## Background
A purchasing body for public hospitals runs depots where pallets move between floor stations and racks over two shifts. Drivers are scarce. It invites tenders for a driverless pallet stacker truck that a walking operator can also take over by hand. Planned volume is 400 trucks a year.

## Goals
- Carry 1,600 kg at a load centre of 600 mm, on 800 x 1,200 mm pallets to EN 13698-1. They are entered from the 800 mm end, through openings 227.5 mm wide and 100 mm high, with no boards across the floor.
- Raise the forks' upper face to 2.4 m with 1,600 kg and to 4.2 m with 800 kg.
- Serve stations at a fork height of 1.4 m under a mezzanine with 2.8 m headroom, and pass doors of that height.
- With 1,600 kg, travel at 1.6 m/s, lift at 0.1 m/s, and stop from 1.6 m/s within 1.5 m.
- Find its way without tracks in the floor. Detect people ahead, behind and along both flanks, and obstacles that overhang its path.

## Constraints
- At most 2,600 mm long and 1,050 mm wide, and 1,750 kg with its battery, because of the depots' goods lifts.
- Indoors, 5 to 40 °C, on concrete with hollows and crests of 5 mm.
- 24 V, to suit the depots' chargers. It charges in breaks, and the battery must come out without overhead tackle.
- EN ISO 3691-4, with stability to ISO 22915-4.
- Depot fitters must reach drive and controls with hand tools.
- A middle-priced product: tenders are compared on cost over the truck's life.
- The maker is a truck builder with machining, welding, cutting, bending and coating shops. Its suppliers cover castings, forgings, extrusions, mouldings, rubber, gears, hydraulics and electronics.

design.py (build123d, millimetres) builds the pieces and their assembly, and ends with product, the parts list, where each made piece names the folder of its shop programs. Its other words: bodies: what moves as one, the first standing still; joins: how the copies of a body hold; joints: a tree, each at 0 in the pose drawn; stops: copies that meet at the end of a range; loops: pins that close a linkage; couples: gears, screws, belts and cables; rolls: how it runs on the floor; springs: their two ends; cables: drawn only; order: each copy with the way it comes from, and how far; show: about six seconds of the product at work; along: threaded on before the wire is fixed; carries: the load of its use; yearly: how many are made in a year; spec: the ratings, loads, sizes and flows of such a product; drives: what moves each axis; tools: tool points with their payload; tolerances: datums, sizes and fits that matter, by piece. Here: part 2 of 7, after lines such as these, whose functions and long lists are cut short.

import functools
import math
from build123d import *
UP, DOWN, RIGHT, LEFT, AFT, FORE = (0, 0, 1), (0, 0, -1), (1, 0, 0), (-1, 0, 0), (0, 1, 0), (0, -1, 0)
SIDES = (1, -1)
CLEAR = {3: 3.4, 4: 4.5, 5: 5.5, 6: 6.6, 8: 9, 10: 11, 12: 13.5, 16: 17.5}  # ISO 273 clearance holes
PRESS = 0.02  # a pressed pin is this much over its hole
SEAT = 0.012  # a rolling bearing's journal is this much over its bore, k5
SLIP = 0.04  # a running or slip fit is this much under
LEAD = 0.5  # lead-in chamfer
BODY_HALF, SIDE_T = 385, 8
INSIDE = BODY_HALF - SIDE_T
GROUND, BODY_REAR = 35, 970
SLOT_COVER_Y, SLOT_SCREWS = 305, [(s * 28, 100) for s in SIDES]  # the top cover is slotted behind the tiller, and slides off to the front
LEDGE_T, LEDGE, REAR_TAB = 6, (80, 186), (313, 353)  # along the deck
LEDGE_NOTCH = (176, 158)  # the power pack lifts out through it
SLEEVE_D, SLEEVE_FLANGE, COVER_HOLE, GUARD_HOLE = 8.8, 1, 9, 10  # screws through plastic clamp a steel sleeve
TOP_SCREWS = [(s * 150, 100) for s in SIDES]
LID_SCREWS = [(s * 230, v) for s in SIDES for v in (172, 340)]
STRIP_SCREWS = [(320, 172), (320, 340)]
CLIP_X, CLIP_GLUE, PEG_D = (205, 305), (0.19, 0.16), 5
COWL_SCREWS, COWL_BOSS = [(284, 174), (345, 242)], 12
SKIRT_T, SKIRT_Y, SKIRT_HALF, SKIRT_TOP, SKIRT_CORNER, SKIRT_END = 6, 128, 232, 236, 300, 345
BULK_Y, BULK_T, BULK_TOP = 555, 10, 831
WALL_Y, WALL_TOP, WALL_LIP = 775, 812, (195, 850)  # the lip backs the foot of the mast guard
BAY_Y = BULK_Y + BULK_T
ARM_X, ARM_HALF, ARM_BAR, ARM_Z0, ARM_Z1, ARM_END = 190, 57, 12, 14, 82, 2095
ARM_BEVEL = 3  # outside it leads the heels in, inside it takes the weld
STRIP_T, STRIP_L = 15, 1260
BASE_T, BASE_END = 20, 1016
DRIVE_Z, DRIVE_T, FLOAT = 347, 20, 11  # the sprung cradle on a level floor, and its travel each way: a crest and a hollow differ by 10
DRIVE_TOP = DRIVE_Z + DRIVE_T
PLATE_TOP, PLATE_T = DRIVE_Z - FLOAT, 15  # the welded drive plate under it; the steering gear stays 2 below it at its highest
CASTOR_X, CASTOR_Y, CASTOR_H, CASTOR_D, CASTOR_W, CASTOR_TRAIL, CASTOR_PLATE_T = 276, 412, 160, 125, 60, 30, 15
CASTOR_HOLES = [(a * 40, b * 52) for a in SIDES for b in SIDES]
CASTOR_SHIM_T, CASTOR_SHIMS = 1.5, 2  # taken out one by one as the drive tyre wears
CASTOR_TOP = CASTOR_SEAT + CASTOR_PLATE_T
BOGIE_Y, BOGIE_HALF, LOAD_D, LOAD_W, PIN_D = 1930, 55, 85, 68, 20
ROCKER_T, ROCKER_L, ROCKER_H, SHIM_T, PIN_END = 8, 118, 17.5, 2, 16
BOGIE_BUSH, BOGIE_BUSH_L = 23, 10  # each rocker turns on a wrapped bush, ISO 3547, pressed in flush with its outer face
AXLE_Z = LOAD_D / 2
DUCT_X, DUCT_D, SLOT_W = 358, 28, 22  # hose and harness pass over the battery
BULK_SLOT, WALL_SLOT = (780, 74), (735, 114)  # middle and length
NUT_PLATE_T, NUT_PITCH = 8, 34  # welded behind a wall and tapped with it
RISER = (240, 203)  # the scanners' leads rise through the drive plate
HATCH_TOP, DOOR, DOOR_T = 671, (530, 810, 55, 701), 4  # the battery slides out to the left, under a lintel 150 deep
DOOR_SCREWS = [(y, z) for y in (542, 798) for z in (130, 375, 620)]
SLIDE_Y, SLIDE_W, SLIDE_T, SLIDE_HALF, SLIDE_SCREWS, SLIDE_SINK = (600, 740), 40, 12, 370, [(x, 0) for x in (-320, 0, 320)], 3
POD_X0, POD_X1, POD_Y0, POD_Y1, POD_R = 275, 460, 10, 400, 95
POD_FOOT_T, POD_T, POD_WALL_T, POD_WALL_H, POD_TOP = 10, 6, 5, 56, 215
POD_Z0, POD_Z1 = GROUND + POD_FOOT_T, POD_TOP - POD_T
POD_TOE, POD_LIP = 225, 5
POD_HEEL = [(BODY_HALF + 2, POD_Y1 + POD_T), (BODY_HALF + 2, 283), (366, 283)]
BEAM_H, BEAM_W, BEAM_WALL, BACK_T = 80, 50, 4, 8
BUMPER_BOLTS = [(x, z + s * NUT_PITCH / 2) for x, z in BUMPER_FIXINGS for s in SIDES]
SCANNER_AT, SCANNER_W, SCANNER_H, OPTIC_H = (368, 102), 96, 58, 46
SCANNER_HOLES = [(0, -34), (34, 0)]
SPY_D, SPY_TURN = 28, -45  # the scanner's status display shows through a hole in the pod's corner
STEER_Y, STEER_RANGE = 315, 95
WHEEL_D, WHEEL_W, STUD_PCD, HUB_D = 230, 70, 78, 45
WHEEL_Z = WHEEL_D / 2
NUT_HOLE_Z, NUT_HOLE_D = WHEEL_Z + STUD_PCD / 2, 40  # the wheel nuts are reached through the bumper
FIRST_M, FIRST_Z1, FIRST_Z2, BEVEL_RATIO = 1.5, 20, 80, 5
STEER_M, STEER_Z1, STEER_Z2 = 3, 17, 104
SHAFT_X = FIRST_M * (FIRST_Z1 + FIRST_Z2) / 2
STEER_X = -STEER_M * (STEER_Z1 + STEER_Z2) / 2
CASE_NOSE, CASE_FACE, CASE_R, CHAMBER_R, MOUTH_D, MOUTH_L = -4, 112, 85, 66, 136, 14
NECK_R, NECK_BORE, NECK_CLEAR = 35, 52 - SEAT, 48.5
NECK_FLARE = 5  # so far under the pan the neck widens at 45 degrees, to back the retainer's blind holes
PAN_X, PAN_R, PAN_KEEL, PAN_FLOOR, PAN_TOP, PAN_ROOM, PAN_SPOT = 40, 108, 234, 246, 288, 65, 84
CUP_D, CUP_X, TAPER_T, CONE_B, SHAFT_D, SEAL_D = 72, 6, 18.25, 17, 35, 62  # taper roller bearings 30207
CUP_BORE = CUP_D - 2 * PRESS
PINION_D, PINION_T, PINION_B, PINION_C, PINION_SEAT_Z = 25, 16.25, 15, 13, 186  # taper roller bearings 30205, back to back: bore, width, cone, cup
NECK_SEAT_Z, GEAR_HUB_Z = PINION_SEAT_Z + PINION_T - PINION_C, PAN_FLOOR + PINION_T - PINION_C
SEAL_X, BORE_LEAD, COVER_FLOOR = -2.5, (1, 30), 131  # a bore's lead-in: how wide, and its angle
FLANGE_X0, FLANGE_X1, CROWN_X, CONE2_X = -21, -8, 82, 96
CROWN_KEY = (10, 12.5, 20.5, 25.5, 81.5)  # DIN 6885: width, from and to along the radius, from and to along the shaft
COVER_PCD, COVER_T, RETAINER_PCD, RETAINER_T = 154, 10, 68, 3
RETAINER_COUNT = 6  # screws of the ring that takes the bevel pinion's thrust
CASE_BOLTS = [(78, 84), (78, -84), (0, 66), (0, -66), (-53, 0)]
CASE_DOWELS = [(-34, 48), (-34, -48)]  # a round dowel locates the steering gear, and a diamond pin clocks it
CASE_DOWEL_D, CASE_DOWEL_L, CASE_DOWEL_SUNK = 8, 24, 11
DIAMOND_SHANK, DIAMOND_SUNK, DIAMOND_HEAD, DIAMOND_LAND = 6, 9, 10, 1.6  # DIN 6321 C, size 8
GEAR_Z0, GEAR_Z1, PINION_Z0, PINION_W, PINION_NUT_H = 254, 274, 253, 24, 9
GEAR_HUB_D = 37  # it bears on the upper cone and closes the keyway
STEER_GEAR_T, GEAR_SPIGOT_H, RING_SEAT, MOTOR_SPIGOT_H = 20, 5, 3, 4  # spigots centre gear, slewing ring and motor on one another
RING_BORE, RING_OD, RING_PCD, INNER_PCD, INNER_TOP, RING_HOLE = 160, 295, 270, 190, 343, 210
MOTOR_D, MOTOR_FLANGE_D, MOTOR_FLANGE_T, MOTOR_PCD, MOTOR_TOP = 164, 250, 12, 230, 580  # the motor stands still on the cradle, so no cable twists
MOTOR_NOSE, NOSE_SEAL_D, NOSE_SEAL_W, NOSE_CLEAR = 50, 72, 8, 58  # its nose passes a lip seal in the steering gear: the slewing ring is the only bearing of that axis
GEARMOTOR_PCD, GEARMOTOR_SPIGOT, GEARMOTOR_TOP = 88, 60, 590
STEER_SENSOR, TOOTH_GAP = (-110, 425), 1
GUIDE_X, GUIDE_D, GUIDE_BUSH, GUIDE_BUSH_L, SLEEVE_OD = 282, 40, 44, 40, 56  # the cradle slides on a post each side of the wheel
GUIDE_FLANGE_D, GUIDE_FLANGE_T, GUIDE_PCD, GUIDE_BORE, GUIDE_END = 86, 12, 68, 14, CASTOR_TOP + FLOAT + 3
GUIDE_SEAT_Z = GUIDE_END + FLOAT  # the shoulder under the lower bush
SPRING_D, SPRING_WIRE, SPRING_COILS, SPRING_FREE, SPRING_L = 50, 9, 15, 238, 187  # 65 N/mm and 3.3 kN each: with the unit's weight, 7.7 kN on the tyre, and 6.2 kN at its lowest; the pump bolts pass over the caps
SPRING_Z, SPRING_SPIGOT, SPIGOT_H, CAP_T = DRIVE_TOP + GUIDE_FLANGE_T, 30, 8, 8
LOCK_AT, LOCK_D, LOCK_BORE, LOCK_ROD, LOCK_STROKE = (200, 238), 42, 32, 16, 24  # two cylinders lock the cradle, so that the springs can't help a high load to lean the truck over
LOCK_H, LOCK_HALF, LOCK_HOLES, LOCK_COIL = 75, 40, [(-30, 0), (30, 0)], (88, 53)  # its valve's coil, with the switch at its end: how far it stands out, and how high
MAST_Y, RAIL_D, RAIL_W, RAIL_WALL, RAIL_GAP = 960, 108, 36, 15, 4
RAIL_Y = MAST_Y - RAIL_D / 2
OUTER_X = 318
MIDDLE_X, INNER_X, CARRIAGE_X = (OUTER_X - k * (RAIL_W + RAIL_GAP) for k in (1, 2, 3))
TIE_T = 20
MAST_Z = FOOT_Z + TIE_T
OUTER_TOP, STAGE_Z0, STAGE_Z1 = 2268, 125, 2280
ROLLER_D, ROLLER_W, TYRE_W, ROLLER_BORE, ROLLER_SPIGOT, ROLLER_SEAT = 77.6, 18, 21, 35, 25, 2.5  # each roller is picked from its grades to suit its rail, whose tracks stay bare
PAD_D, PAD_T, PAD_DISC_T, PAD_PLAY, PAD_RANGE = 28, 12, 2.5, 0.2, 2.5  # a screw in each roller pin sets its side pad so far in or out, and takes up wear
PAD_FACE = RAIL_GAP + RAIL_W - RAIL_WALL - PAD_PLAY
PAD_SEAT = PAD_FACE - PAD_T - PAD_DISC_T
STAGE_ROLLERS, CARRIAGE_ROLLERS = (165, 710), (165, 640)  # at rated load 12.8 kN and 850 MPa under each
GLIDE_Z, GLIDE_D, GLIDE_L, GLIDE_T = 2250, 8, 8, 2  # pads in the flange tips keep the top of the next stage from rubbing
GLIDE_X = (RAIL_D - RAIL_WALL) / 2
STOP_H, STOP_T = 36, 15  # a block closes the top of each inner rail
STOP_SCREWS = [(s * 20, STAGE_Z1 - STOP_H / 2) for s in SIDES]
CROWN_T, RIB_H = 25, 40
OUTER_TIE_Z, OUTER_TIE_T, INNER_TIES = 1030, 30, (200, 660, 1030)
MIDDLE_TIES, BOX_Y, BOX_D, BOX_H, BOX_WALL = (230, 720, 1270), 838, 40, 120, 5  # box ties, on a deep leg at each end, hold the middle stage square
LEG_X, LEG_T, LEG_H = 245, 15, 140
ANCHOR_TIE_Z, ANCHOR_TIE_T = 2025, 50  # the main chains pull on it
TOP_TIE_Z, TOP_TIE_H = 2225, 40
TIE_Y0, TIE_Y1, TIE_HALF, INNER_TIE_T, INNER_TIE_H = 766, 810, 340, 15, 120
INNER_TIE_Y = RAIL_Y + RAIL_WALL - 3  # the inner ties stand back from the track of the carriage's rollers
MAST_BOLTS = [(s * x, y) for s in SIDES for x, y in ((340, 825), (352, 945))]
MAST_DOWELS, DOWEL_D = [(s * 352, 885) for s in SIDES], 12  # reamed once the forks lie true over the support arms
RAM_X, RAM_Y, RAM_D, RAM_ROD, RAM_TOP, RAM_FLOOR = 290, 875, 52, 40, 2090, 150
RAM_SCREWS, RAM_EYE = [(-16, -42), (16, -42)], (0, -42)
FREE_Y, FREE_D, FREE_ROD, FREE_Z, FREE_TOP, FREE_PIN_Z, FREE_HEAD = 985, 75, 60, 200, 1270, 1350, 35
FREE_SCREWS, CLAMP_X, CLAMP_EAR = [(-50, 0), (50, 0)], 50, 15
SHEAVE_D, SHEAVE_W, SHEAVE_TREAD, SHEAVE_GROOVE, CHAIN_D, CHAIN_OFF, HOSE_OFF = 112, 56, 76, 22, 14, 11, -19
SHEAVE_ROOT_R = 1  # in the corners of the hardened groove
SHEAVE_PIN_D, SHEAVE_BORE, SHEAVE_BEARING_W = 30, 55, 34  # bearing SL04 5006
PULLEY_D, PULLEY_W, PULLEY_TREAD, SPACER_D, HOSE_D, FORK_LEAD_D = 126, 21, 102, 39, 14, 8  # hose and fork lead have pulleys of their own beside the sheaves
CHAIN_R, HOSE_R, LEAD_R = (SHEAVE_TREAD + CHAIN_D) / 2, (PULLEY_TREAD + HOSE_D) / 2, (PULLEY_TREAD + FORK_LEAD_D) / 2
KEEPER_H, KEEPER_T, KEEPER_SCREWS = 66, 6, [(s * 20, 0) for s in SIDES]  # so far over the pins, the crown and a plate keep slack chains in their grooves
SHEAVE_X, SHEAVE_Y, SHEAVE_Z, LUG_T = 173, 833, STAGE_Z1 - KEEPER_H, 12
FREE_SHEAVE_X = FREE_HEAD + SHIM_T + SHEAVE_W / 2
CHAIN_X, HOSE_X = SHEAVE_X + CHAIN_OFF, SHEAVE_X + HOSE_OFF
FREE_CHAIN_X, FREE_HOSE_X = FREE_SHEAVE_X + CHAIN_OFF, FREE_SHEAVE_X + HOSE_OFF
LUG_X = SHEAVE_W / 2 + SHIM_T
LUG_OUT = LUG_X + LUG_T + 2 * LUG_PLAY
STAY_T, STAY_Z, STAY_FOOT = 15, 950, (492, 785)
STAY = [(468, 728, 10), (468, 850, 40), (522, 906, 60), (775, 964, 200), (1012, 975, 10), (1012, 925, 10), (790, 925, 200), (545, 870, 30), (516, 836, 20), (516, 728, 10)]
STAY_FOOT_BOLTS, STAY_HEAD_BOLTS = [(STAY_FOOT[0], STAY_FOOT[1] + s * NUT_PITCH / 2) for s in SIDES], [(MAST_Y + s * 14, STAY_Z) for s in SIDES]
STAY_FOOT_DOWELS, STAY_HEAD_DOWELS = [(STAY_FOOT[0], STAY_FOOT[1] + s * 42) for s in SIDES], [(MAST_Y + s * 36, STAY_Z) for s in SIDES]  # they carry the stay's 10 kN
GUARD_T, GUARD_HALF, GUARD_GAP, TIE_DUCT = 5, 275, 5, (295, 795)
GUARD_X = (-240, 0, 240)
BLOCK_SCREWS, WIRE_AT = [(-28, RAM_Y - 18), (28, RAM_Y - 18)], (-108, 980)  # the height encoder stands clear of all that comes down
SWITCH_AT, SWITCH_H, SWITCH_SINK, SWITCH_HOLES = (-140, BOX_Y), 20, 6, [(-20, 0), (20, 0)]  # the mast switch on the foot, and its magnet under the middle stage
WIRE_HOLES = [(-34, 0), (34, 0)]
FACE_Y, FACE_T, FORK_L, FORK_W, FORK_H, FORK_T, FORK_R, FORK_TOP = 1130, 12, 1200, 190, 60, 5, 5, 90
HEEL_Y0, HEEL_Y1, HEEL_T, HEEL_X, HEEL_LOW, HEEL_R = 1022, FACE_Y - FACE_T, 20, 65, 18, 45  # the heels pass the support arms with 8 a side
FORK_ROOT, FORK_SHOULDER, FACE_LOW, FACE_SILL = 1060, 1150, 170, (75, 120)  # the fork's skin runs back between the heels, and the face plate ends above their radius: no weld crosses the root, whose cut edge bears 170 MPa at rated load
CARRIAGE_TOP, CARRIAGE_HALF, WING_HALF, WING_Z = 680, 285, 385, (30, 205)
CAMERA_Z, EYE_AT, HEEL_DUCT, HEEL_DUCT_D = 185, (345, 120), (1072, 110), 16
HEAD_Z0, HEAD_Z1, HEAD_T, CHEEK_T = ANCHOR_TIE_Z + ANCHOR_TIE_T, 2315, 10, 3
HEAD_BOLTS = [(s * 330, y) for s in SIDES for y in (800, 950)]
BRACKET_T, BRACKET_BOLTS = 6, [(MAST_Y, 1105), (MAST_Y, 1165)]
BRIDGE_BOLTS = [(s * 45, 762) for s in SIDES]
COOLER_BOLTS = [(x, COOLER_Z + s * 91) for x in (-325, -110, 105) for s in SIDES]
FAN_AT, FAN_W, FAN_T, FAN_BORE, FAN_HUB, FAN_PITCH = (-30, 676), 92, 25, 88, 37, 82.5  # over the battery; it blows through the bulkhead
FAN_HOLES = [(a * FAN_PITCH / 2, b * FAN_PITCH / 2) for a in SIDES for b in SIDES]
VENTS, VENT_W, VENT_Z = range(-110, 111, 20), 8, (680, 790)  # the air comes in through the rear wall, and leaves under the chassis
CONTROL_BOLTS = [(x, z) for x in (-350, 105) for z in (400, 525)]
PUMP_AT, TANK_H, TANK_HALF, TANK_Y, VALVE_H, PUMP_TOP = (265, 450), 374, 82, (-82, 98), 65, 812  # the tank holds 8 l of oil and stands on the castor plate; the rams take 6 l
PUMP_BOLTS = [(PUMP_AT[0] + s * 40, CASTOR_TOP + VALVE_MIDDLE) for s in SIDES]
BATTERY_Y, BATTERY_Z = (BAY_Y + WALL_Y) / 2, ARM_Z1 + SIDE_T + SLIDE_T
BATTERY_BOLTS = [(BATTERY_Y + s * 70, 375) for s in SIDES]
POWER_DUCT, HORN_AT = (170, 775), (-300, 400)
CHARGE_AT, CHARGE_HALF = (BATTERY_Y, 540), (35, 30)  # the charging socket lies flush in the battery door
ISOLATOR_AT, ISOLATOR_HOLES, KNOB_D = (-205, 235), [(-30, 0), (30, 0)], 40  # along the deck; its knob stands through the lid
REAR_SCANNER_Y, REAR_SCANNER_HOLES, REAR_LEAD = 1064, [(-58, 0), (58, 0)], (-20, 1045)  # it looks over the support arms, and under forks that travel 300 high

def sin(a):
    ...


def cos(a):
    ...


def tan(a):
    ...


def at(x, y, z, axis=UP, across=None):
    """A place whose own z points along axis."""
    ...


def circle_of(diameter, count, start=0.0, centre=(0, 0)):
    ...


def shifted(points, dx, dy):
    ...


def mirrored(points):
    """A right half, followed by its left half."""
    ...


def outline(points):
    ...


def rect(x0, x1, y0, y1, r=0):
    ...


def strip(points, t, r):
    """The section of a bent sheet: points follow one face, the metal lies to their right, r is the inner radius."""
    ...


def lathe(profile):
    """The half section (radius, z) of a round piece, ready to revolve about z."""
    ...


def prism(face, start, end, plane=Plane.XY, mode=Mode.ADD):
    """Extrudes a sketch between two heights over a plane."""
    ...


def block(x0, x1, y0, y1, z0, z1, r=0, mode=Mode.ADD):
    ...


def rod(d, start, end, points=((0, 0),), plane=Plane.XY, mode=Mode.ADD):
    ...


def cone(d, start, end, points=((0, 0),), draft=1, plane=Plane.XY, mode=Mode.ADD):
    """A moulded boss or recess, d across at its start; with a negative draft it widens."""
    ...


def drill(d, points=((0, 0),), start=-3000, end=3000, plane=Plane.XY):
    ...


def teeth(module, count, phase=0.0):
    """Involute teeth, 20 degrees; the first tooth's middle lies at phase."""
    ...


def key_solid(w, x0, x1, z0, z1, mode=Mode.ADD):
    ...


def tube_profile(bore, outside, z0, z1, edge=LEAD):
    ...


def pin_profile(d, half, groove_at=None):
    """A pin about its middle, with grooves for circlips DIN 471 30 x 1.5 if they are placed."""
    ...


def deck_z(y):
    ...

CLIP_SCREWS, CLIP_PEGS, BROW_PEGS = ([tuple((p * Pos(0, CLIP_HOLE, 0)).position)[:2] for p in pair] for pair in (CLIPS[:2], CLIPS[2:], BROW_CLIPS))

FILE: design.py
def make_battery_door():
    """Bolted to the battery, it holds that in its bay."""
    (y, z), (a, b) = CHARGE_AT, CHARGE_HALF
    with BuildPart() as door:
        block(*DOOR, 0, DOOR_T, 15)
        drill(CLEAR[8], DOOR_SCREWS)
        drill(CLEAR[10], BATTERY_BOLTS)
        block(y - a - 3, y + a + 3, z - b - 3, z + b + 3, 0, DOOR_T, 8, Mode.SUBTRACT)
    return door.part


def make_battery_slide():
    with BuildPart() as bar:
        block(-SLIDE_HALF, SLIDE_HALF, -SLIDE_W / 2, SLIDE_W / 2, 0, SLIDE_T)
        with Locations(*[(x, y, SLIDE_T) for x, y in SLIDE_SCREWS]):
            CounterSinkHole(CLEAR[6] / 2, 1.12 * 6 + SLIDE_SINK, counter_sink_angle=90)
    return bar.part


def make_nut_plate():
    with BuildPart() as plate:
        block(-18, 18, -NUT_PITCH / 2 - 15, NUT_PITCH / 2 + 15, 0, NUT_PLATE_T, 5)
        drill(10, [(0, s * NUT_PITCH / 2) for s in SIDES])
    return plate.part


def duct_slot(length, more=0):
    return rect(-SLOT_W / 2 - more, SLOT_W / 2 + more, -length / 2 - more, length / 2 + more, 10 + more)


def skirt_line():
    return [(INSIDE, SKIRT_END), (INSIDE, SKIRT_CORNER), (SKIRT_HALF, SKIRT_Y), (-SKIRT_HALF, SKIRT_Y), (-INSIDE, SKIRT_CORNER), (-INSIDE, SKIRT_END)]


def skirt_duct(s):
    """On the skirt's slanted face, looking out: the scanner's lead passes here."""
    return at(s * (INSIDE + SKIRT_HALF) / 2, (SKIRT_CORNER + SKIRT_Y) / 2, 185, (s * (SKIRT_CORNER - SKIRT_Y), SKIRT_HALF - INSIDE, 0), UP)


def make_skirt():
    with BuildPart() as skirt:
        prism(strip(skirt_line(), SKIRT_T, 8), GROUND, SKIRT_TOP)
        drill(10, BUMPER_BOLTS, -150, 0, Plane.XZ)
        drill(NUT_HOLE_D, [(0, NUT_HOLE_Z)], -150, 0, Plane.XZ)
        for s in SIDES:
            drill(DUCT_D, start=-10, end=10, plane=Plane(skirt_duct(s)))
    return skirt.part


def make_bulkhead():
    with BuildPart() as plate:
        block(-INSIDE, INSIDE, GROUND, BULK_TOP, 0, BULK_T)
        drill(8, CONTROL_BOLTS)
        drill(6, COOLER_BOLTS)
        drill(FAN_BORE, [FAN_AT])
        drill(4, shifted(FAN_HOLES, *FAN_AT))
        drill(10, PUMP_BOLTS)
        drill(CLEAR[10], BRIDGE_BOLTS)
        block(POWER_DUCT[0] - 40, POWER_DUCT[0] + 40, POWER_DUCT[1] - 20, POWER_DUCT[1] + 20, 0, BULK_T, 19, Mode.SUBTRACT)
        for s in SIDES:
            prism(Pos(s * DUCT_X, BULK_SLOT[0]) * duct_slot(BULK_SLOT[1]), 0, BULK_T, mode=Mode.SUBTRACT)
    return plate.part


def make_rear_wall():
    with BuildPart() as plate:
        extrude(outline(mirrored([(INSIDE, ARM_Z1), (INSIDE, WALL_TOP), (WALL_LIP[0], WALL_TOP, 4), (*WALL_LIP, 10)])), SIDE_T)
        for s in SIDES:
            prism(Pos(s * DUCT_X, WALL_SLOT[0]) * duct_slot(WALL_SLOT[1]), 0, SIDE_T, mode=Mode.SUBTRACT)
        for x in VENTS:
            block(x - VENT_W / 2, x + VENT_W / 2, *VENT_Z, 0, SIDE_T, 3, Mode.SUBTRACT)
    return plate.part


def make_battery_floor():
    with BuildPart() as plate:
        block(-INSIDE, INSIDE, BAY_Y, WALL_Y, 0, SIDE_T)
        drill(20, [(0, BATTERY_Y)])  # drain
        drill(6, [p for y in SLIDE_Y for p in shifted(SLIDE_SCREWS, 0, y)])
    return plate.part


def make_mast_base():
    """Its tongue carries the rear scanner."""
    with BuildPart() as plate:
        extrude(outline(mirrored([(INSIDE, WALL_Y + SIDE_T), (INSIDE, BODY_REAR), (TIE_HALF, BASE_END, 10), (72, BASE_END, 10), (72, REAR_SCANNER_Y + 48, 25)])), BASE_T)
        drill(16, MAST_BOLTS)
        drill(DOWEL_D, MAST_DOWELS)
        drill(6, shifted(REAR_SCANNER_HOLES, 0, REAR_SCANNER_Y))
        block(-75, -45, WALL_Y, 800, 0, BASE_T, 6, Mode.SUBTRACT)  # the rear scanner's lead
        drill(22, [REAR_LEAD])
    return plate.part


GUIDES = [(s * GUIDE_X, STEER_Y) for s in SIDES]
GUIDE_BOLTS = [p for guide in GUIDES for p in circle_of(GUIDE_PCD, 4, 45, guide)]
LOCKS = mirrored([LOCK_AT])
LOCK_BOLTS = mirrored(shifted(LOCK_HOLES, *LOCK_AT))


def make_drive_plate():
    """Holds the tops of the guide sleeves; the cradle lands on it when the truck is jacked up."""
    x, y = PUMP_AT
    with BuildPart() as plate:
        extrude(outline(mirrored([(INSIDE, BULK_Y), (INSIDE, 318), (252, 170, 30), (140, 142, 100)])), PLATE_T)
        drill(RING_OD + 9, [(0, STEER_Y)])
        block(STEER_X - 33, 0, STEER_Y - 33, STEER_Y + 33, 0, PLATE_T, 32, Mode.SUBTRACT)  # for the steering pinion
        drill(DUCT_D, [STEER_SENSOR, *mirrored([RISER])])
        block(x - TANK_HALF - 4, x + TANK_HALF + 4, y + TANK_Y[0] - 4, BULK_Y + 40, 0, PLATE_T, 29, Mode.SUBTRACT)  # for the tank
        drill(SLEEVE_OD + 0.4, GUIDES)
        drill(6, CLIP_SCREWS + [HORN_AT])
        drill(PEG_D, CLIP_PEGS)
        drill(12, LOCKS)
    return plate.part


def make_guide_sleeve():
    neck, seat, r = GUIDE_D / 2 + 1, GUIDE_BUSH / 2, SLEEVE_OD / 2
    with BuildPart() as sleeve:
        revolve(lathe([(neck, CASTOR_TOP), (r - 1, CASTOR_TOP), (r, CASTOR_TOP + 1), (r, PLATE_TOP - 1), (r - 1, PLATE_TOP), (seat + 1, PLATE_TOP), (seat, PLATE_TOP - 1), (seat, GUIDE_SEAT_Z), (neck, GUIDE_SEAT_Z)]))
    return sleeve.part


def make_castor_plate():
    front = STEER_Y - 40
    with BuildPart() as plate:
        extrude(outline([(205, SKIRT_END, 15), (GUIDE_X - 35, front, 20), (GUIDE_X + 35, front, 20), (INSIDE - 15, SKIRT_END + 2, 5), (INSIDE, SKIRT_END + 2), (INSIDE, BULK_Y), (205, BULK_Y)]), CASTOR_PLATE_T)
        drill(8, shifted(CASTOR_HOLES, CASTOR_X, CASTOR_Y))
        drill(12, GUIDES[:1])
    return plate.part


def make_castor_shim():
    with BuildPart() as shim:
        block(-52, 52, -63, 63, 0, CASTOR_SHIM_T, 10)
        drill(CLEAR[8], CASTOR_HOLES)
    return shim.part


def make_front_ledge():
    """Carries the covers, and on its tab the battery isolator."""
    (front, rear), (x, v), notch = LEDGE, ISOLATOR_AT, LEDGE_NOTCH
    with BuildPart() as ledge:
        extrude(outline([(-INSIDE, front), (notch[0], front, 6), (*notch, 6), (INSIDE, notch[1]), (INSIDE, rear), (x + 48, rear, 8), (x + 48, v + 38, 12), (x - 48, v + 38, 12), (x - 48, rear, 8), (-INSIDE, rear)]), LEDGE_T)
        drill(6, [p for p in TOP_SCREWS + SLOT_SCREWS + LID_SCREWS + mirrored(STRIP_SCREWS) if p[1] < rear])
        drill(KNOB_D + 2, [ISOLATOR_AT])
        drill(CLEAR[6], shifted(ISOLATOR_HOLES, x, v))
    return ledge.part


def make_rear_tab():
    with BuildPart() as tab:
        block(205, INSIDE, *REAR_TAB, 0, LEDGE_T)
        drill(6, [LID_SCREWS[1], STRIP_SCREWS[1]])
    return tab.part


def arm_bar_blank():
    with BuildPart() as bar:
        extrude(outline([(BAY_Y, ARM_Z0), (ARM_END - 90, ARM_Z0, 60), (ARM_END, ARM_Z0 + 32, 6), (ARM_END, ARM_Z1, 6), (BAY_Y, ARM_Z1)]), ARM_BAR)
        drill(PIN_D, [(BOGIE_Y, AXLE_Z)])
        drill(5, [(BOGIE_Y, ARM_BAR / 2)], -ARM_Z1, -AXLE_Z, Plane.XZ)
    return bar.part


def make_arm_bar():
    shoulder = ARM_Z1 - ARM_BEVEL
    with BuildPart() as bar:
        add(arm_bar_blank())
        prism(outline([(0, 0), (shoulder, 0), (ARM_Z1, ARM_BEVEL), (ARM_Z1, ARM_BAR - ARM_BEVEL), (shoulder, ARM_BAR), (0, ARM_BAR)]), BAY_Y, ARM_END, Plane.YZ, Mode.INTERSECT)
    return bar.part


def make_arm_strip():
    with BuildPart() as plate:
        block(ARM_BAR - ARM_HALF, ARM_HALF - ARM_BAR, 0, STRIP_L, 0, STRIP_T)
    return plate.part


def make_arm_tip():
    with BuildPart() as plate:
        block(ARM_BAR - ARM_HALF, ARM_HALF - ARM_BAR, BOGIE_Y + 105, ARM_END - 7, 0, STRIP_T)
    return plate.part


def make_rocker():
    with BuildPart() as rocker:
        block(-ROCKER_L, ROCKER_L, -ROCKER_H, ROCKER_H, 0, ROCKER_T)
        drill(BOGIE_BUSH)
        drill(PIN_END, [(s * BOGIE_HALF, 0) for s in SIDES])
    return rocker.part


def make_bogie_pin():
    with BuildPart() as pin:
        revolve(lathe(pin_profile(PIN_D - SLIP, ARM_HALF)))
    return pin.part


def make_wheel_pin():
    """Its ends are pressed into the rockers as far as their shoulders."""
    shoulder = LOAD_W / 2 + SHIM_T
    with BuildPart() as pin:
        revolve(lathe(pin_profile(PIN_D + SEAT, shoulder)))
        revolve(lathe(pin_profile(PIN_END + 2 * PRESS, shoulder + ROCKER_T)))
    return pin.part


# ================================================================ bumper
def make_pod_foot():
    with BuildPart() as plate:
        extrude(outline([(POD_TOE, POD_Y0 - 10, 8), (POD_X1 + POD_LIP, POD_Y0 - 10, POD_R + 8), (POD_X1 + POD_LIP, POD_Y1 + POD_T, 5), *POD_HEEL,
                         (SKIRT_HALF - 3, SKIRT_Y - BACK_T), (POD_TOE, SKIRT_Y - BACK_T)]), POD_FOOT_T)
        for x, y in COWL_SCREWS:  # notches for the driver, and as drains
            prism(Pos(x, y) * Rot(0, 0, 140) * rect(-6, 30, -6, 6, 5.5), 0, POD_FOOT_T, mode=Mode.SUBTRACT)
    return plate.part


def make_pod_top():
    with BuildPart() as plate:
        extrude(outline([(POD_X0 - POD_T, POD_Y0, 3), (POD_X1, POD_Y0, POD_R), (POD_X1, POD_Y1 + POD_T, 3), *POD_HEEL, (POD_X0 - POD_T, 168)]), POD_T)
        drill(CLEAR[5], shifted(SCANNER_HOLES, *SCANNER_AT))
        drill(CLEAR[4], COWL_SCREWS)
    return plate.part


def make_pod_wall():
    with BuildPart() as wall:
        extrude(strip([(POD_X1, POD_Y1), (POD_X1, POD_Y0), (POD_X0, POD_Y0)], POD_WALL_T, POD_R - POD_WALL_T), POD_WALL_H)
    return wall.part


def spy_hole():
    """On the outside of the pod's corner, looking out."""
    return at(POD_X1 - POD_R + POD_R * cos(SPY_TURN), POD_Y0 + POD_R + POD_R * sin(SPY_TURN), POD_WALL_H / 2, (cos(SPY_TURN), sin(SPY_TURN), 0), UP)


def make_pod_brow():
    """The wall above the scanner's slot."""
    with BuildPart() as wall:
        add(make_pod_wall())
        drill(SPY_D, start=-2 * POD_WALL_T, end=1, plane=Plane(spy_hole()))
    return wall.part


def make_pod_cheek():
    """The scanner looks across the nose through its slot."""
    low, high = POD_Z0 + BEAM_H + 2, POD_Z1 - POD_WALL_H
    with BuildPart() as plate:
        extrude(outline([(POD_Y0, POD_Z0), (166, POD_Z0), (166, POD_Z1), (POD_Y0, POD_Z1), (POD_Y0, high), (125, high, 8), (125, low, 8), (62, low, 5),
                         (50, POD_Z0 + POD_WALL_H, 5), (POD_Y0, POD_Z0 + POD_WALL_H)]), POD_T)
    return plate.part


def make_pod_end():
    """The scanner looks along the truck's flank through its slot."""
    inner, low, high = BODY_HALF + 2, POD_Z0 + POD_WALL_H, POD_Z1 - POD_WALL_H
    with BuildPart() as plate:
        extrude(outline([(inner, POD_Z0), (POD_X1, POD_Z0), (POD_X1, low), (inner + 10, low, 4), (inner + 10, high, 4), (POD_X1, high), (POD_X1, POD_Z1), (inner, POD_Z1)]), POD_T)
    return plate.part


def box_tube(w, h, wall, length):
    with BuildPart() as tube:
        block(-w / 2, w / 2, -h / 2, h / 2, 0, length, 2 * wall)
        block(wall - w / 2, w / 2 - wall, wall - h / 2, h / 2 - wall, 0, length, wall, Mode.SUBTRACT)
    return tube.part


def make_bumper_beam():
    with BuildPart() as beam:
        add(box_tube(BEAM_W, BEAM_H, BEAM_WALL, 2 * (POD_X0 - POD_T)))
        drill(8, [(0, POD_X0 - POD_T)], 0, BEAM_H, Plane.XZ)  # vent and drain
    return beam.part


def make_bumper_back():
    with BuildPart() as plate:
        block(-POD_TOE + 1, POD_TOE - 1, GROUND + 2, SKIRT_TOP - 4, 0, BACK_T, 8)
        drill(CLEAR[10], BUMPER_BOLTS)
        drill(NUT_HOLE_D, [(0, NUT_HOLE_Z)])
    return plate.part


# ================================================================ drive and steering unit, about the steering axis at the floor
AXLE = Plane((0, 0, WHEEL_Z), x_dir=AFT, z_dir=RIGHT)
COVER_SCREWS = circle_of(COVER_PCD, 6)
RETAINER_SCREWS = circle_of(RETAINER_PCD, RETAINER_COUNT)
DRAIN_PLUG = (0, -56)  # in the cover
PAN_FRONT, LEVEL_PLUG, BREATHER_AT, PORT_SPOT = Plane.XZ.offset(103), (62, GEAR_Z0 + 8), (36, PAN_TOP - 10), 16  # the case is filled until the spur wheel dips: both meshes and all bearings run in oil
CUP2_X = CONE2_X + TAPER_T
CASE_SEATS = [(MOUTH_D, CASE_FACE - MOUTH_L, CASE_FACE), (CUP_BORE, CUP_X, 22), (SEAL_D, SEAL_X, CUP_X)]  # for cover, cup and seal: diameter, shoulder, mouth


@functools.cache
def case_body(stock=0):
    """The gear case's outside; stock is what the mill takes off its two faces."""
    with BuildPart() as body:
        rod(2 * PAN_R, PAN_KEEL, PAN_TOP + stock, [(PAN_X, 0)])
        prism(outline(mirrored([(0, PAN_KEEL), (120, PAN_KEEL + 120 * tan(3)), (120, 200)])), -100, 200, Plane.YZ, Mode.SUBTRACT)  # draft
        revolve(AXLE * lathe([(0, CASE_NOSE - 2), (46, CASE_NOSE), (50, 12), (80, 28), (CASE_R, 40), (CASE_R, CASE_FACE + stock),
                              (0, CASE_FACE + stock)]), Axis(AXLE.origin, RIGHT))
        rod(2 * NECK_R, WHEEL_Z, 240, [(SHAFT_X, 0)])
        cone(2 * NECK_R, PAN_KEEL - NECK_FLARE, 240, [(SHAFT_X, 0)], -45)
    return body.part


@functools.cache
def case_core(prints=3):
    """The room that the sand core leaves."""
    with BuildPart() as core:
        revolve(AXLE * lathe([(0, CASE_NOSE - prints), (28, CASE_NOSE - prints), (28, 22), (42, 22), (CHAMBER_R, 38), (CHAMBER_R, CASE_FACE + prints),
                              (0, CASE_FACE + prints)]), Axis(AXLE.origin, RIGHT))
        rod(44, WHEEL_Z, PAN_TOP, [(SHAFT_X, 0)])
        rod(2 * PAN_ROOM, PAN_FLOOR + 2, PAN_TOP + prints, [(SHAFT_X, 0)])
        rod(48, PAN_FLOOR, PAN_TOP + prints)
    return core.part


def lead_in(d, mouth, centre=(0, 0), plane=Plane.XY):
    """Chamfers the mouth of a bore that opens toward the plane's +z."""
    wide, angle = BORE_LEAD
    cone(d, mouth - wide / tan(angle), mouth, [centre], -angle, plane, Mode.SUBTRACT)


def make_gear_case():
    with BuildPart() as case:
        add(case_body())
        add(case_core(), mode=Mode.SUBTRACT)
        for d, floor, mouth in CASE_SEATS:
            drill(d, start=floor, end=mouth, plane=AXLE)
            lead_in(d, mouth, plane=AXLE)
        drill(8, COVER_SCREWS, CASE_FACE - 20, CASE_FACE, AXLE)
        drill(NECK_BORE, [(SHAFT_X, 0)], NECK_SEAT_Z, PAN_TOP)
        drill(NECK_CLEAR, [(SHAFT_X, 0)], WHEEL_Z + 55, NECK_SEAT_Z)
        drill(PAN_SPOT, [(SHAFT_X, 0)], PAN_FLOOR, PAN_TOP)
        lead_in(NECK_BORE, PAN_FLOOR, (SHAFT_X, 0))
        drill(5, shifted(RETAINER_SCREWS, SHAFT_X, 0), PAN_FLOOR - 10, PAN_TOP)
        drill(10, CASE_BOLTS, PAN_TOP - 26, PAN_TOP)
        drill(CASE_DOWEL_D, CASE_DOWELS[:1], PAN_TOP - 12, PAN_TOP)
        drill(DIAMOND_SHANK, CASE_DOWELS[1:], PAN_TOP - 12, PAN_TOP)
        drill(PORT_SPOT, [LEVEL_PLUG, BREATHER_AT], 0, 10, PAN_FRONT)
        drill(10, [LEVEL_PLUG, BREATHER_AT], -12, 0, PAN_FRONT)
        drill(9, [LEVEL_PLUG, BREATHER_AT], -60, 0, PAN_FRONT)
    return case.part


def make_case_cover():
    r, x0, x1 = (MOUTH_D - 4 * SLIP) / 2, CASE_FACE - MOUTH_L + 2, CASE_FACE + COVER_T
    with BuildPart() as cover:
        revolve(lathe([(0, COVER_FLOOR), (SEAL_D / 2, COVER_FLOOR), (SEAL_D / 2, CUP2_X), (CUP_BORE / 2, CUP2_X), (CUP_BORE / 2, x0 + LEAD), (CUP_BORE / 2 + LEAD, x0), (r - 1, x0), (r, x0 + 2),
                       (r, 104), (r - 2.4, 104), (r - 2.4, 108), (r, 108),  # groove for the O-ring 130 x 3
                       (r, CASE_FACE), (CASE_R, CASE_FACE), (CASE_R, x1 - 1), (CASE_R - 1, x1), (48, x1), (40, COVER_FLOOR + 6), (0, COVER_FLOOR + 6)]))
        drill(CLEAR[8], COVER_SCREWS)
        drill(10, [DRAIN_PLUG])
    return cover.part


def make_wheel_shaft():
    r, end = (SHAFT_D + PRESS) / 2, CONE2_X + CONE_B
    with BuildPart() as shaft:
        revolve(lathe([(0, -33), (HUB_D / 2 - 1, -33), ((HUB_D - SLIP) / 2, -32), ((HUB_D - SLIP) / 2, FLANGE_X0), (51, FLANGE_X0), (52, FLANGE_X0 + 1), (52, FLANGE_X1 - 1), (51, FLANGE_X1),
                       (HUB_D / 2, FLANGE_X1), (HUB_D / 2, CUP_X - 0.5), (HUB_D / 2 - 0.7, CUP_X + TAPER_T - CONE_B), (r, CUP_X + TAPER_T - CONE_B), (r, end - 1), (r - LEAD, end), (0, end)]))
        drill(12, circle_of(STUD_PCD, 5))
        drill(12, start=end - 28, end=end)
        key_solid(*CROWN_KEY, Mode.SUBTRACT)
    return shaft.part


def make_crown_spacer():
    """Its length sets the preload of the wheel bearings."""
    with BuildPart() as sleeve:
        revolve(lathe(tube_profile(SHAFT_D + 0.2, 44, CROWN_X, CONE2_X)))
    return sleeve.part


def make_pinion_spacer():
    """Its length sets the preload of the pinion's bearings."""
    with BuildPart() as sleeve:
        revolve(lathe(tube_profile(PINION_D + 0.2, 32, PINION_SEAT_Z + PINION_B, GEAR_HUB_Z - PINION_B)))
    return sleeve.part


def make_cup_spacer():
    """The retainer clamps both cups and this sleeve on the neck's shoulder."""
    with BuildPart() as sleeve:
        revolve(lathe(tube_profile(45, 51.8, NECK_SEAT_Z + PINION_C, PAN_FLOOR - PINION_C)))
    return sleeve.part


def make_bearing_retainer():
    with BuildPart() as ring:
        rod(PAN_SPOT - 2, 0, RETAINER_T)
        drill(NECK_CLEAR)
        drill(CLEAR[5], RETAINER_SCREWS)
    return ring.part


def make_gear_wheel():
    with BuildPart() as gear:
        prism(teeth(FIRST_M, FIRST_Z2, 180 / FIRST_Z2), GEAR_Z0, GEAR_Z1)
        rod(GEAR_HUB_D, GEAR_HUB_Z, GEAR_Z0)
        drill(PINION_D)
        block(0, 15.8, -4, 4, GEAR_HUB_Z, GEAR_Z1, mode=Mode.SUBTRACT)  # DIN 6885 keyway 8 x 7
    return gear.part


def make_motor_pinion():
    with BuildPart() as gear:
        extrude(teeth(FIRST_M, FIRST_Z1), PINION_W)
        drill(14)
        block(0, 9.3, -2.5, 2.5, 0, PINION_W, mode=Mode.SUBTRACT)  # DIN 6885 keyway 5 x 5
    return gear.part

def make_steering_gear():
    """It is the gear case's lid as well, on liquid gasket."""
    top = STEER_GEAR_T + GEAR_SPIGOT_H
    with BuildPart() as gear:
        extrude(teeth(STEER_M, STEER_Z2), STEER_GEAR_T)
        rod(RING_BORE - SLIP, STEER_GEAR_T, top)
        drill(NOSE_CLEAR)
        drill(NOSE_SEAL_D, start=top - NOSE_SEAL_W, end=top)
        lead_in(NOSE_SEAL_D, top)
        drill(10, circle_of(INNER_PCD, 8, 22.5))
        drill(CLEAR[10], CASE_BOLTS)
        drill(18, CASE_BOLTS, STEER_GEAR_T - 11, top)
        drill(CASE_DOWEL_D, CASE_DOWELS)
    return gear.part


def make_steering_pinion():
    with BuildPart() as gear:
        extrude(teeth(STEER_M, STEER_Z1, 180), PINION_W)
        drill(20)
        block(0, 12.8, -3, 3, 0, PINION_W, mode=Mode.SUBTRACT)  # DIN 6885 keyway 6 x 6
    return gear.part


def cradle_plate(stock=0):
    """The cradle as it is cut; stock is what the mill takes out of the two motors' bores."""
    side, half = GUIDE_X + 37, 46
    with BuildPart() as plate:
        extrude(outline(mirrored([(60, 163, 80), (246, 214, 15), (250, 240, 10), (side, STEER_Y - half, 15), (side, STEER_Y + half, 15), (174, STEER_Y + half, 20), (150, 440, 30), (55, 468, 80)])), DRIVE_T)
        drill(RING_HOLE - 2 * stock, [(0, STEER_Y)])
        drill(CLEAR[10], circle_of(RING_PCD, 8, 22.5, (0, STEER_Y)))
        drill(GEARMOTOR_SPIGOT - 2 * stock, [(STEER_X, STEER_Y)])
        drill(8, circle_of(GEARMOTOR_PCD, 4, 45, (STEER_X, STEER_Y)) + circle_of(MOTOR_PCD, 4, 45, (0, STEER_Y)) + LOCK_BOLTS)
        drill(12, [STEER_SENSOR])
        drill(GUIDE_D + 1.5, GUIDES)
        drill(10, GUIDE_BOLTS)
        drill(LOCK_ROD + 6, LOCKS)
    return plate.part


def make_drive_cradle():
    """Carries and centres the slewing ring and both motors; two springs press it toward the floor."""
    with BuildPart() as plate:
        add(cradle_plate())
        drill(RING_OD, [(0, STEER_Y)], 0, RING_SEAT)
    return plate.part


def make_guide_post():
    """It finds its bushes before its flange is bolted down; the spring's tie rod passes through it."""
    r, bore, flange, spigot, top = (GUIDE_D - SLIP) / 2, GUIDE_BORE / 2, GUIDE_FLANGE_D / 2, SPRING_SPIGOT / 2, SPRING_Z + SPIGOT_H
    with BuildPart() as post:
        revolve(lathe([(bore, GUIDE_END), (r - 1, GUIDE_END), (r, GUIDE_END + 2), (r, DRIVE_TOP), (flange - LEAD, DRIVE_TOP), (flange, DRIVE_TOP + LEAD), (flange, SPRING_Z - LEAD), (flange - LEAD, SPRING_Z),
                       (spigot, SPRING_Z), (spigot, top - 1), (spigot - 1, top), (bore, top)]))
        drill(CLEAR[10], circle_of(GUIDE_PCD, 4, 45))
    return post.part


def make_drive_spring():
    return make_ring(SPRING_D - 2 * SPRING_WIRE, SPRING_D, SPRING_L)


def make_spring_cap():
    bore, spigot, r = CLEAR[12] / 2, SPRING_SPIGOT / 2, SPRING_D / 2
    with BuildPart() as cap:
        revolve(lathe([(bore, -SPIGOT_H), (spigot - 1, -SPIGOT_H), (spigot, 1 - SPIGOT_H), (spigot, 0), (r - LEAD, 0), (r, LEAD), (r, CAP_T - LEAD), (r - LEAD, CAP_T), (bore, CAP_T)]))
    return cap.part


# ================================================================ mast
def rail(z0, z1):
    """A rolled mast channel; its back lies on y = 0 and it opens toward +y."""
    with BuildPart() as channel:
        block(-RAIL_D / 2, RAIL_D / 2, 0, RAIL_W, z0, z1)
        block(RAIL_WALL - RAIL_D / 2, RAIL_D / 2 - RAIL_WALL, RAIL_WALL, RAIL_W, z0, z1, mode=Mode.SUBTRACT)
        drill(GLIDE_D, [(s * GLIDE_X, GLIDE_Z) for s in SIDES], -RAIL_W, GLIDE_L + 2 - RAIL_W, Plane.XZ)
    return channel.part


def make_outer_rail():
    with BuildPart() as channel:
        add(rail(MAST_Z, OUTER_TOP))
        drill(10, shifted(BRACKET_BOLTS, -MAST_Y, 0), plane=Plane.XZ)
    return channel.part


def make_stage_rail():
    with BuildPart() as channel:
        add(rail(STAGE_Z0, STAGE_Z1))
        drill(ROLLER_SPIGOT, [(0, z) for z in STAGE_ROLLERS], plane=Plane.XZ)
        drill(10, STOP_SCREWS, plane=Plane.XZ)
    return channel.part


def make_rail_stop():
    """Bolted in after the carriage, so that its upper roller can't leave the rail."""
    half = RAIL_D / 2 - RAIL_WALL - 1
    with BuildPart() as stop:
        block(-half, half, STAGE_Z1 - STOP_H, STAGE_Z1, 0, STOP_T, 2)
        drill(CLEAR[10], STOP_SCREWS)
    return stop.part


def make_mast_foot():
    with BuildPart() as plate:
        extrude(outline(mirrored([(INSIDE - 5, 800, 10), (INSIDE - 5, BODY_REAR, 10), (TIE_HALF - 4, BASE_END, 10)])), TIE_T)
        drill(CLEAR[16], MAST_BOLTS)
        drill(DOWEL_D, MAST_DOWELS)
        drill(5, shifted(SWITCH_HOLES, *SWITCH_AT))
        drill(8, [p for s in SIDES for p in shifted(RAM_SCREWS, s * RAM_X, RAM_Y)])
        drill(6, BLOCK_SCREWS + shifted(WIRE_HOLES, *WIRE_AT))
    return plate.part


def outer_tie(t):
    """Wraps round the main cylinders, and is welded to the backs of the outer rails."""
    pocket = RAM_D / 2 + 2
    with BuildPart() as tie:
        extrude(outline(mirrored([(TIE_HALF, TIE_Y0, 12), (TIE_HALF, 985, 5), (OUTER_X, 985), (OUTER_X, RAM_Y - pocket, pocket - 1), (265, RAM_Y - pocket, 4), (265, TIE_Y1, 12)])), t)
        for s in SIDES:  # hose and lead are laid in from the front with their ends on; the guard closes the notch
            block(s * (HOSE_X - 6) - 20, s * (HOSE_X - 6) + 20, TIE_Y0 - 20, SHEAVE_Y - PULLEY_TREAD / 2 + 2, 0, t, 10, Mode.SUBTRACT)
        drill(26, mirrored([TIE_DUCT]))
        drill(6, [(x, t / 2) for x in GUARD_X], -TIE_Y0 - 16, -TIE_Y0, Plane.XZ)
    return tie.part


def make_outer_tie():
    return outer_tie(OUTER_TIE_T)


def make_anchor_tie():
    """Anchors the main chains, and steadies the tops of the main cylinders."""
    with BuildPart() as tie:
        add(outer_tie(ANCHOR_TIE_T))
        drill(CLEAR[16], [(s * CHAIN_X, SHEAVE_Y - CHAIN_R) for s in SIDES])
        drill(CLEAR[8], HEAD_BOLTS)
        drill(10, mirrored(shifted([RAM_EYE], RAM_X, RAM_Y)), 0, 24)
    return tie.part


def make_middle_tie():
    """Its own z runs across the mast, its y upward; the lowest one carries the magnet."""
    with BuildPart() as tie:
        add(box_tube(BOX_D, BOX_H, BOX_WALL, 2 * LEG_X))
        drill(5, [(0, LEG_X + SWITCH_AT[0] + x) for x, _ in SWITCH_HOLES], 0, BOX_H, Plane.XZ)
    return tie.part


def make_tie_leg():
    """Closes a box tie, and is welded along its whole height to the rail's flange."""
    front, half = BOX_Y - BOX_D / 2, LEG_H / 2
    with BuildPart() as leg:
        extrude(outline([(front, -half, 8), (RAIL_Y, -half), (RAIL_Y, half), (front, half, 8)]), LEG_T)
    return leg.part


def make_middle_crown():
    """The middle stage's top tie: the main plungers push under it, and its ends close the rails over the inner stage's rollers."""
    rear = RAIL_Y + RAIL_D
    with BuildPart() as tie:
        extrude(outline(mirrored([(OUTER_X - 2, 800, 30), (OUTER_X - 2, MAST_Y, 60), (MIDDLE_X + 8, rear, 8), (INNER_X + RAIL_GAP, rear), (INNER_X + RAIL_GAP, RAIL_Y - 10, 8)])), CROWN_T)
        drill(CLEAR[12], [(s * RAM_X, RAM_Y) for s in SIDES])
    return tie.part


def make_crown_rib():
    with BuildPart() as rib:
        extrude(outline(mirrored([(RAM_X - 18, 0), (RAM_X - 18, 12, 4), (215, RIB_H, 30)])), TIE_T)
    return rib.part


def make_sheave_lug():
    with BuildPart() as lug:
        extrude(outline([(-28, -28, 27), (28, -28, 27), (28, KEEPER_H), (-28, KEEPER_H)]), LUG_T)
        drill(SHEAVE_PIN_D)
    return lug.part


def make_inner_tie():
    with BuildPart() as tie:
        block(RAIL_W - INNER_X, INNER_X - RAIL_W, 0, INNER_TIE_H, 0, INNER_TIE_T)
    return tie.part


def make_inner_top_tie():
    with BuildPart() as tie:
        block(RAIL_W - INNER_X, INNER_X - RAIL_W, 0, TOP_TIE_H, 0, INNER_TIE_T)
    return tie.part


def make_inner_shelf():
    """The free-lift cylinder stands on it, and the main chains pull on it."""
    half, back = INNER_X - RAIL_W, INNER_TIE_Y
    with BuildPart() as shelf:
        extrude(outline(mirrored([(half, BOX_Y + BOX_D / 2 + 5, 10), (half, back), (112, back, 15), (66, 945, 20), (66, FREE_Y + 40, 15)])), TIE_T)
        drill(CLEAR[16], [(s * CHAIN_X, SHEAVE_Y + CHAIN_R) for s in SIDES])
        drill(8, shifted(FREE_SCREWS, 0, FREE_Y))
    return shelf.part


def make_inner_yoke():
    """Steadies the free-lift cylinder, and anchors the fork chains."""
    half, back = INNER_X - RAIL_W, INNER_TIE_Y
    with BuildPart() as yoke:
        extrude(outline(mirrored([(half, back - INNER_TIE_T), (half, back), (130, back, 15), (100, 960, 20), (70, FREE_Y, 8)])), TIE_T)
        drill(FREE_D + 1, [(0, FREE_Y)])
        drill(CLEAR[16], [(s * FREE_CHAIN_X, FREE_Y - CHAIN_R) for s in SIDES])
        drill(20, [(-FREE_HOSE_X, FREE_Y - LEAD_R + 1)])  # the fork lead's M12 plug passes it
        drill(6, [(s * CLAMP_X, TIE_T / 2) for s in SIDES], -FREE_Y, 16 - FREE_Y, Plane.XZ)
    return yoke.part


def make_ram_cap():
    """Closes the yoke round the free-lift cylinder; its origin lies on the cylinder's axis."""
    with BuildPart() as cap:
        rod(FREE_D + 17, 0, TIE_T)
        block(-CLAMP_X - 7, CLAMP_X + 7, -CLAMP_EAR, CLAMP_EAR, 0, TIE_T, 1.5)
        split(bisect_by=Plane.XZ, keep=Keep.BOTTOM)
        drill(FREE_D + 1)
        drill(CLEAR[6], [(s * CLAMP_X, TIE_T / 2) for s in SIDES], plane=Plane.XZ)
    return cap.part


def make_roller_pin():
    """The side pad slides in its mouth; the pad's screws are reached from the open side of its own rail."""
    seat, end, floor = (ROLLER_BORE + PRESS) / 2, ROLLER_SEAT + ROLLER_W, PAD_SEAT - PAD_RANGE
    spigot = ROLLER_SPIGOT / 2 - 0.05
    with BuildPart() as pin:
        revolve(lathe([(6, -RAIL_WALL), (spigot - 3, -RAIL_WALL), (spigot, 3 - RAIL_WALL), (spigot, 0), (22, 0), (22, ROLLER_SEAT), (seat, ROLLER_SEAT), (seat, end - 1), (seat - LEAD, end),
                       (PAD_D / 2, end), (PAD_D / 2, floor), (6, floor)]))
    return pin.part


def make_side_pad():
    """Runs on the web of the next rail; it is a push fit in its pin."""
    r, back = PAD_D / 2 + 2 * PRESS, PAD_FACE - PAD_T
    with BuildPart() as pad:
        revolve(lathe([(0, back), (r - LEAD, back), (r, back + 1), (r, PAD_FACE - 1), (r - 1, PAD_FACE), (0, PAD_FACE)]))
    return pad.part


def make_pad_disc():
    """Spreads the screw's thrust over the side pad."""
    with BuildPart() as disc:
        rod(PAD_D - 0.6, 0, PAD_DISC_T)
    return disc.part


def grooved_rim(rim, tread, z0, z1, middle, width, root=0):
    return [(rim - LEAD, z0), (rim, z0 + LEAD), (rim, middle - width / 2), (tread, middle - width / 2, root), (tread, middle + width / 2, root), (rim, middle + width / 2), (rim, z1 - LEAD), (rim - LEAD, z1)]


def make_sheave():
    """For the leaf chain, on a double roller bearing; its groove is hardened."""
    half, seat = SHEAVE_W / 2, SHEAVE_BORE / 2 - PRESS
    shoulder = half - SHEAVE_BEARING_W
    with BuildPart() as sheave:
        revolve(lathe([(24, shoulder - 2), *grooved_rim(SHEAVE_D / 2, SHEAVE_TREAD / 2, shoulder - 2, half, CHAIN_OFF, SHEAVE_GROOVE, SHEAVE_ROOT_R), (seat + LEAD, half), (seat, half - LEAD), (seat, shoulder), (24, shoulder)]))
    return sheave.part


def make_hose_pulley():
    """Turns by itself on the sheave's spacer."""
    bore, z0, z1 = (SPACER_D + 0.3) / 2, HOSE_OFF - PULLEY_W / 2, HOSE_OFF + PULLEY_W / 2
    with BuildPart() as pulley:
        revolve(lathe([(bore + LEAD, z0), *grooved_rim(PULLEY_D / 2, PULLEY_TREAD / 2, z0, z1, HOSE_OFF, HOSE_D + 1), (bore + LEAD, z1), (bore, z1 - LEAD), (bore, z0 + LEAD)]))
    return pulley.part


def make_chain_keeper():
    half = FREE_SHEAVE_X + SHEAVE_W / 2
    with BuildPart() as plate:
        block(-half, half, -20, 20, 0, KEEPER_T, 8)
        drill(CLEAR[8], KEEPER_SCREWS)
    return plate.part


def make_sheave_spacer():
    with BuildPart() as sleeve:
        revolve(lathe(tube_profile(SHEAVE_PIN_D + 0.2, SPACER_D, -LUG_X, SHEAVE_W / 2 - SHEAVE_BEARING_W)))
    return sleeve.part


def make_sheave_pin():
    with BuildPart() as pin:
        revolve(lathe(pin_profile(SHEAVE_PIN_D + PRESS, LUG_OUT + 5, LUG_OUT)))
    return pin.part


def make_crosshead_pin():
    with BuildPart() as pin:
        revolve(lathe(pin_profile(SHEAVE_PIN_D + PRESS, FREE_SHEAVE_X + LUG_X + 5, FREE_SHEAVE_X + LUG_X)))
    return pin.part


def make_stay():
    with BuildPart() as stay:
        extrude(outline(STAY), STAY_T)
        drill(CLEAR[10], STAY_FOOT_BOLTS + STAY_HEAD_BOLTS)
        drill(DOWEL_D, STAY_FOOT_DOWELS + STAY_HEAD_DOWELS)
    return stay.part


def make_stay_block():
    height = BODY_HALF - OUTER_X
    with BuildPart() as bar:
        block(-50, 50, -20, 20, 0, height)
        for d, holes in ((10, STAY_HEAD_BOLTS), (DOWEL_D, STAY_HEAD_DOWELS)):
            drill(d, shifted(holes, -MAST_Y, -STAY_Z), height - 22, height)
    return bar.part


GUARD_SCREWS = [(x, z) for x in GUARD_X for z in (OUTER_TIE_Z + OUTER_TIE_T / 2, ANCHOR_TIE_Z + ANCHOR_TIE_T / 2)]
AERIAL_AT, AERIAL_HOLES = (238, 1505), [(0, -58), (0, 58)]


def make_mast_guard():
    """Reaches down to the deck, so that no hand gets between the ties."""
    with BuildPart() as guard:
        block(-GUARD_HALF, GUARD_HALF, round(deck_z(TIE_Y0)) + GUARD_GAP, HEAD_Z0 - 1, 0, GUARD_T, 8)
        drill(GUARD_HOLE, GUARD_SCREWS)
        drill(CLEAR[4], shifted(AERIAL_HOLES, *AERIAL_AT))
    return guard.part


# ================================================================ carriage, as lowered
def make_roller_plate():
    with BuildPart() as plate:
        extrude(outline([(925, STAGE_Z0, 20), (HEEL_Y1, STAGE_Z0), (HEEL_Y1, CARRIAGE_TOP), (925, CARRIAGE_TOP, 20)]), RAIL_WALL)
        drill(ROLLER_SPIGOT, [(MAST_Y, z) for z in CARRIAGE_ROLLERS])
    return plate.part


def make_heel():
    """Carries the fork's bending moment round the corner, and stiffens it from inside."""
    low, high = FORK_TOP - FORK_H + 1, FORK_TOP - FORK_T
    with BuildPart() as heel:
        extrude(outline([(HEEL_Y0, HEEL_LOW, 40), (1250, HEEL_LOW, 300), (1620, low, 300), (1800, high - 20, 5), (1800, high), (HEEL_Y1, high), (HEEL_Y1, CARRIAGE_TOP), (1060, CARRIAGE_TOP),
                         (HEEL_Y0, 300, 300)]), HEEL_T)
        block(HEEL_Y1, FORK_SHOULDER, high, high + HEEL_R, 0, HEEL_T)
        drill(2 * HEEL_R, [(FORK_SHOULDER, high + HEEL_R)])  # the corner is relieved in one wide radius
        drill(HEEL_DUCT_D, [HEEL_DUCT])
    return heel.part


def make_face_plate():
    low, high = WING_Z
    with BuildPart() as plate:
        extrude(outline(mirrored([(*FACE_SILL, 8), (FACE_SILL[0], FACE_LOW, 8), (CARRIAGE_HALF + 3, FACE_LOW, 8), (CARRIAGE_HALF + 3, low, 5), (WING_HALF, low, 10), (WING_HALF, high, 10), (308, high, 5), (308, 285, 6), (CARRIAGE_HALF, 285, 5),
                                  (CARRIAGE_HALF, CARRIAGE_TOP)])), FACE_T)
        block(-90, 90, 320, 600, 0, FACE_T, 30, Mode.SUBTRACT)
        block(-42, 42, CAMERA_Z - 20, CAMERA_Z + 20, 0, FACE_T, 10, Mode.SUBTRACT)
        drill(6, [(s * 60, CAMERA_Z) for s in SIDES])
        drill(18.5, mirrored([EYE_AT]))
        drill(5, mirrored(shifted([(0, -32), (0, 32)], *EYE_AT)))
    return plate.part


def make_carriage_top():
    with BuildPart() as plate:
        block(-CARRIAGE_HALF, CARRIAGE_HALF, FREE_Y + PULLEY_D / 2 + 6, FACE_Y, 0, TIE_T, 5)
    return plate.part
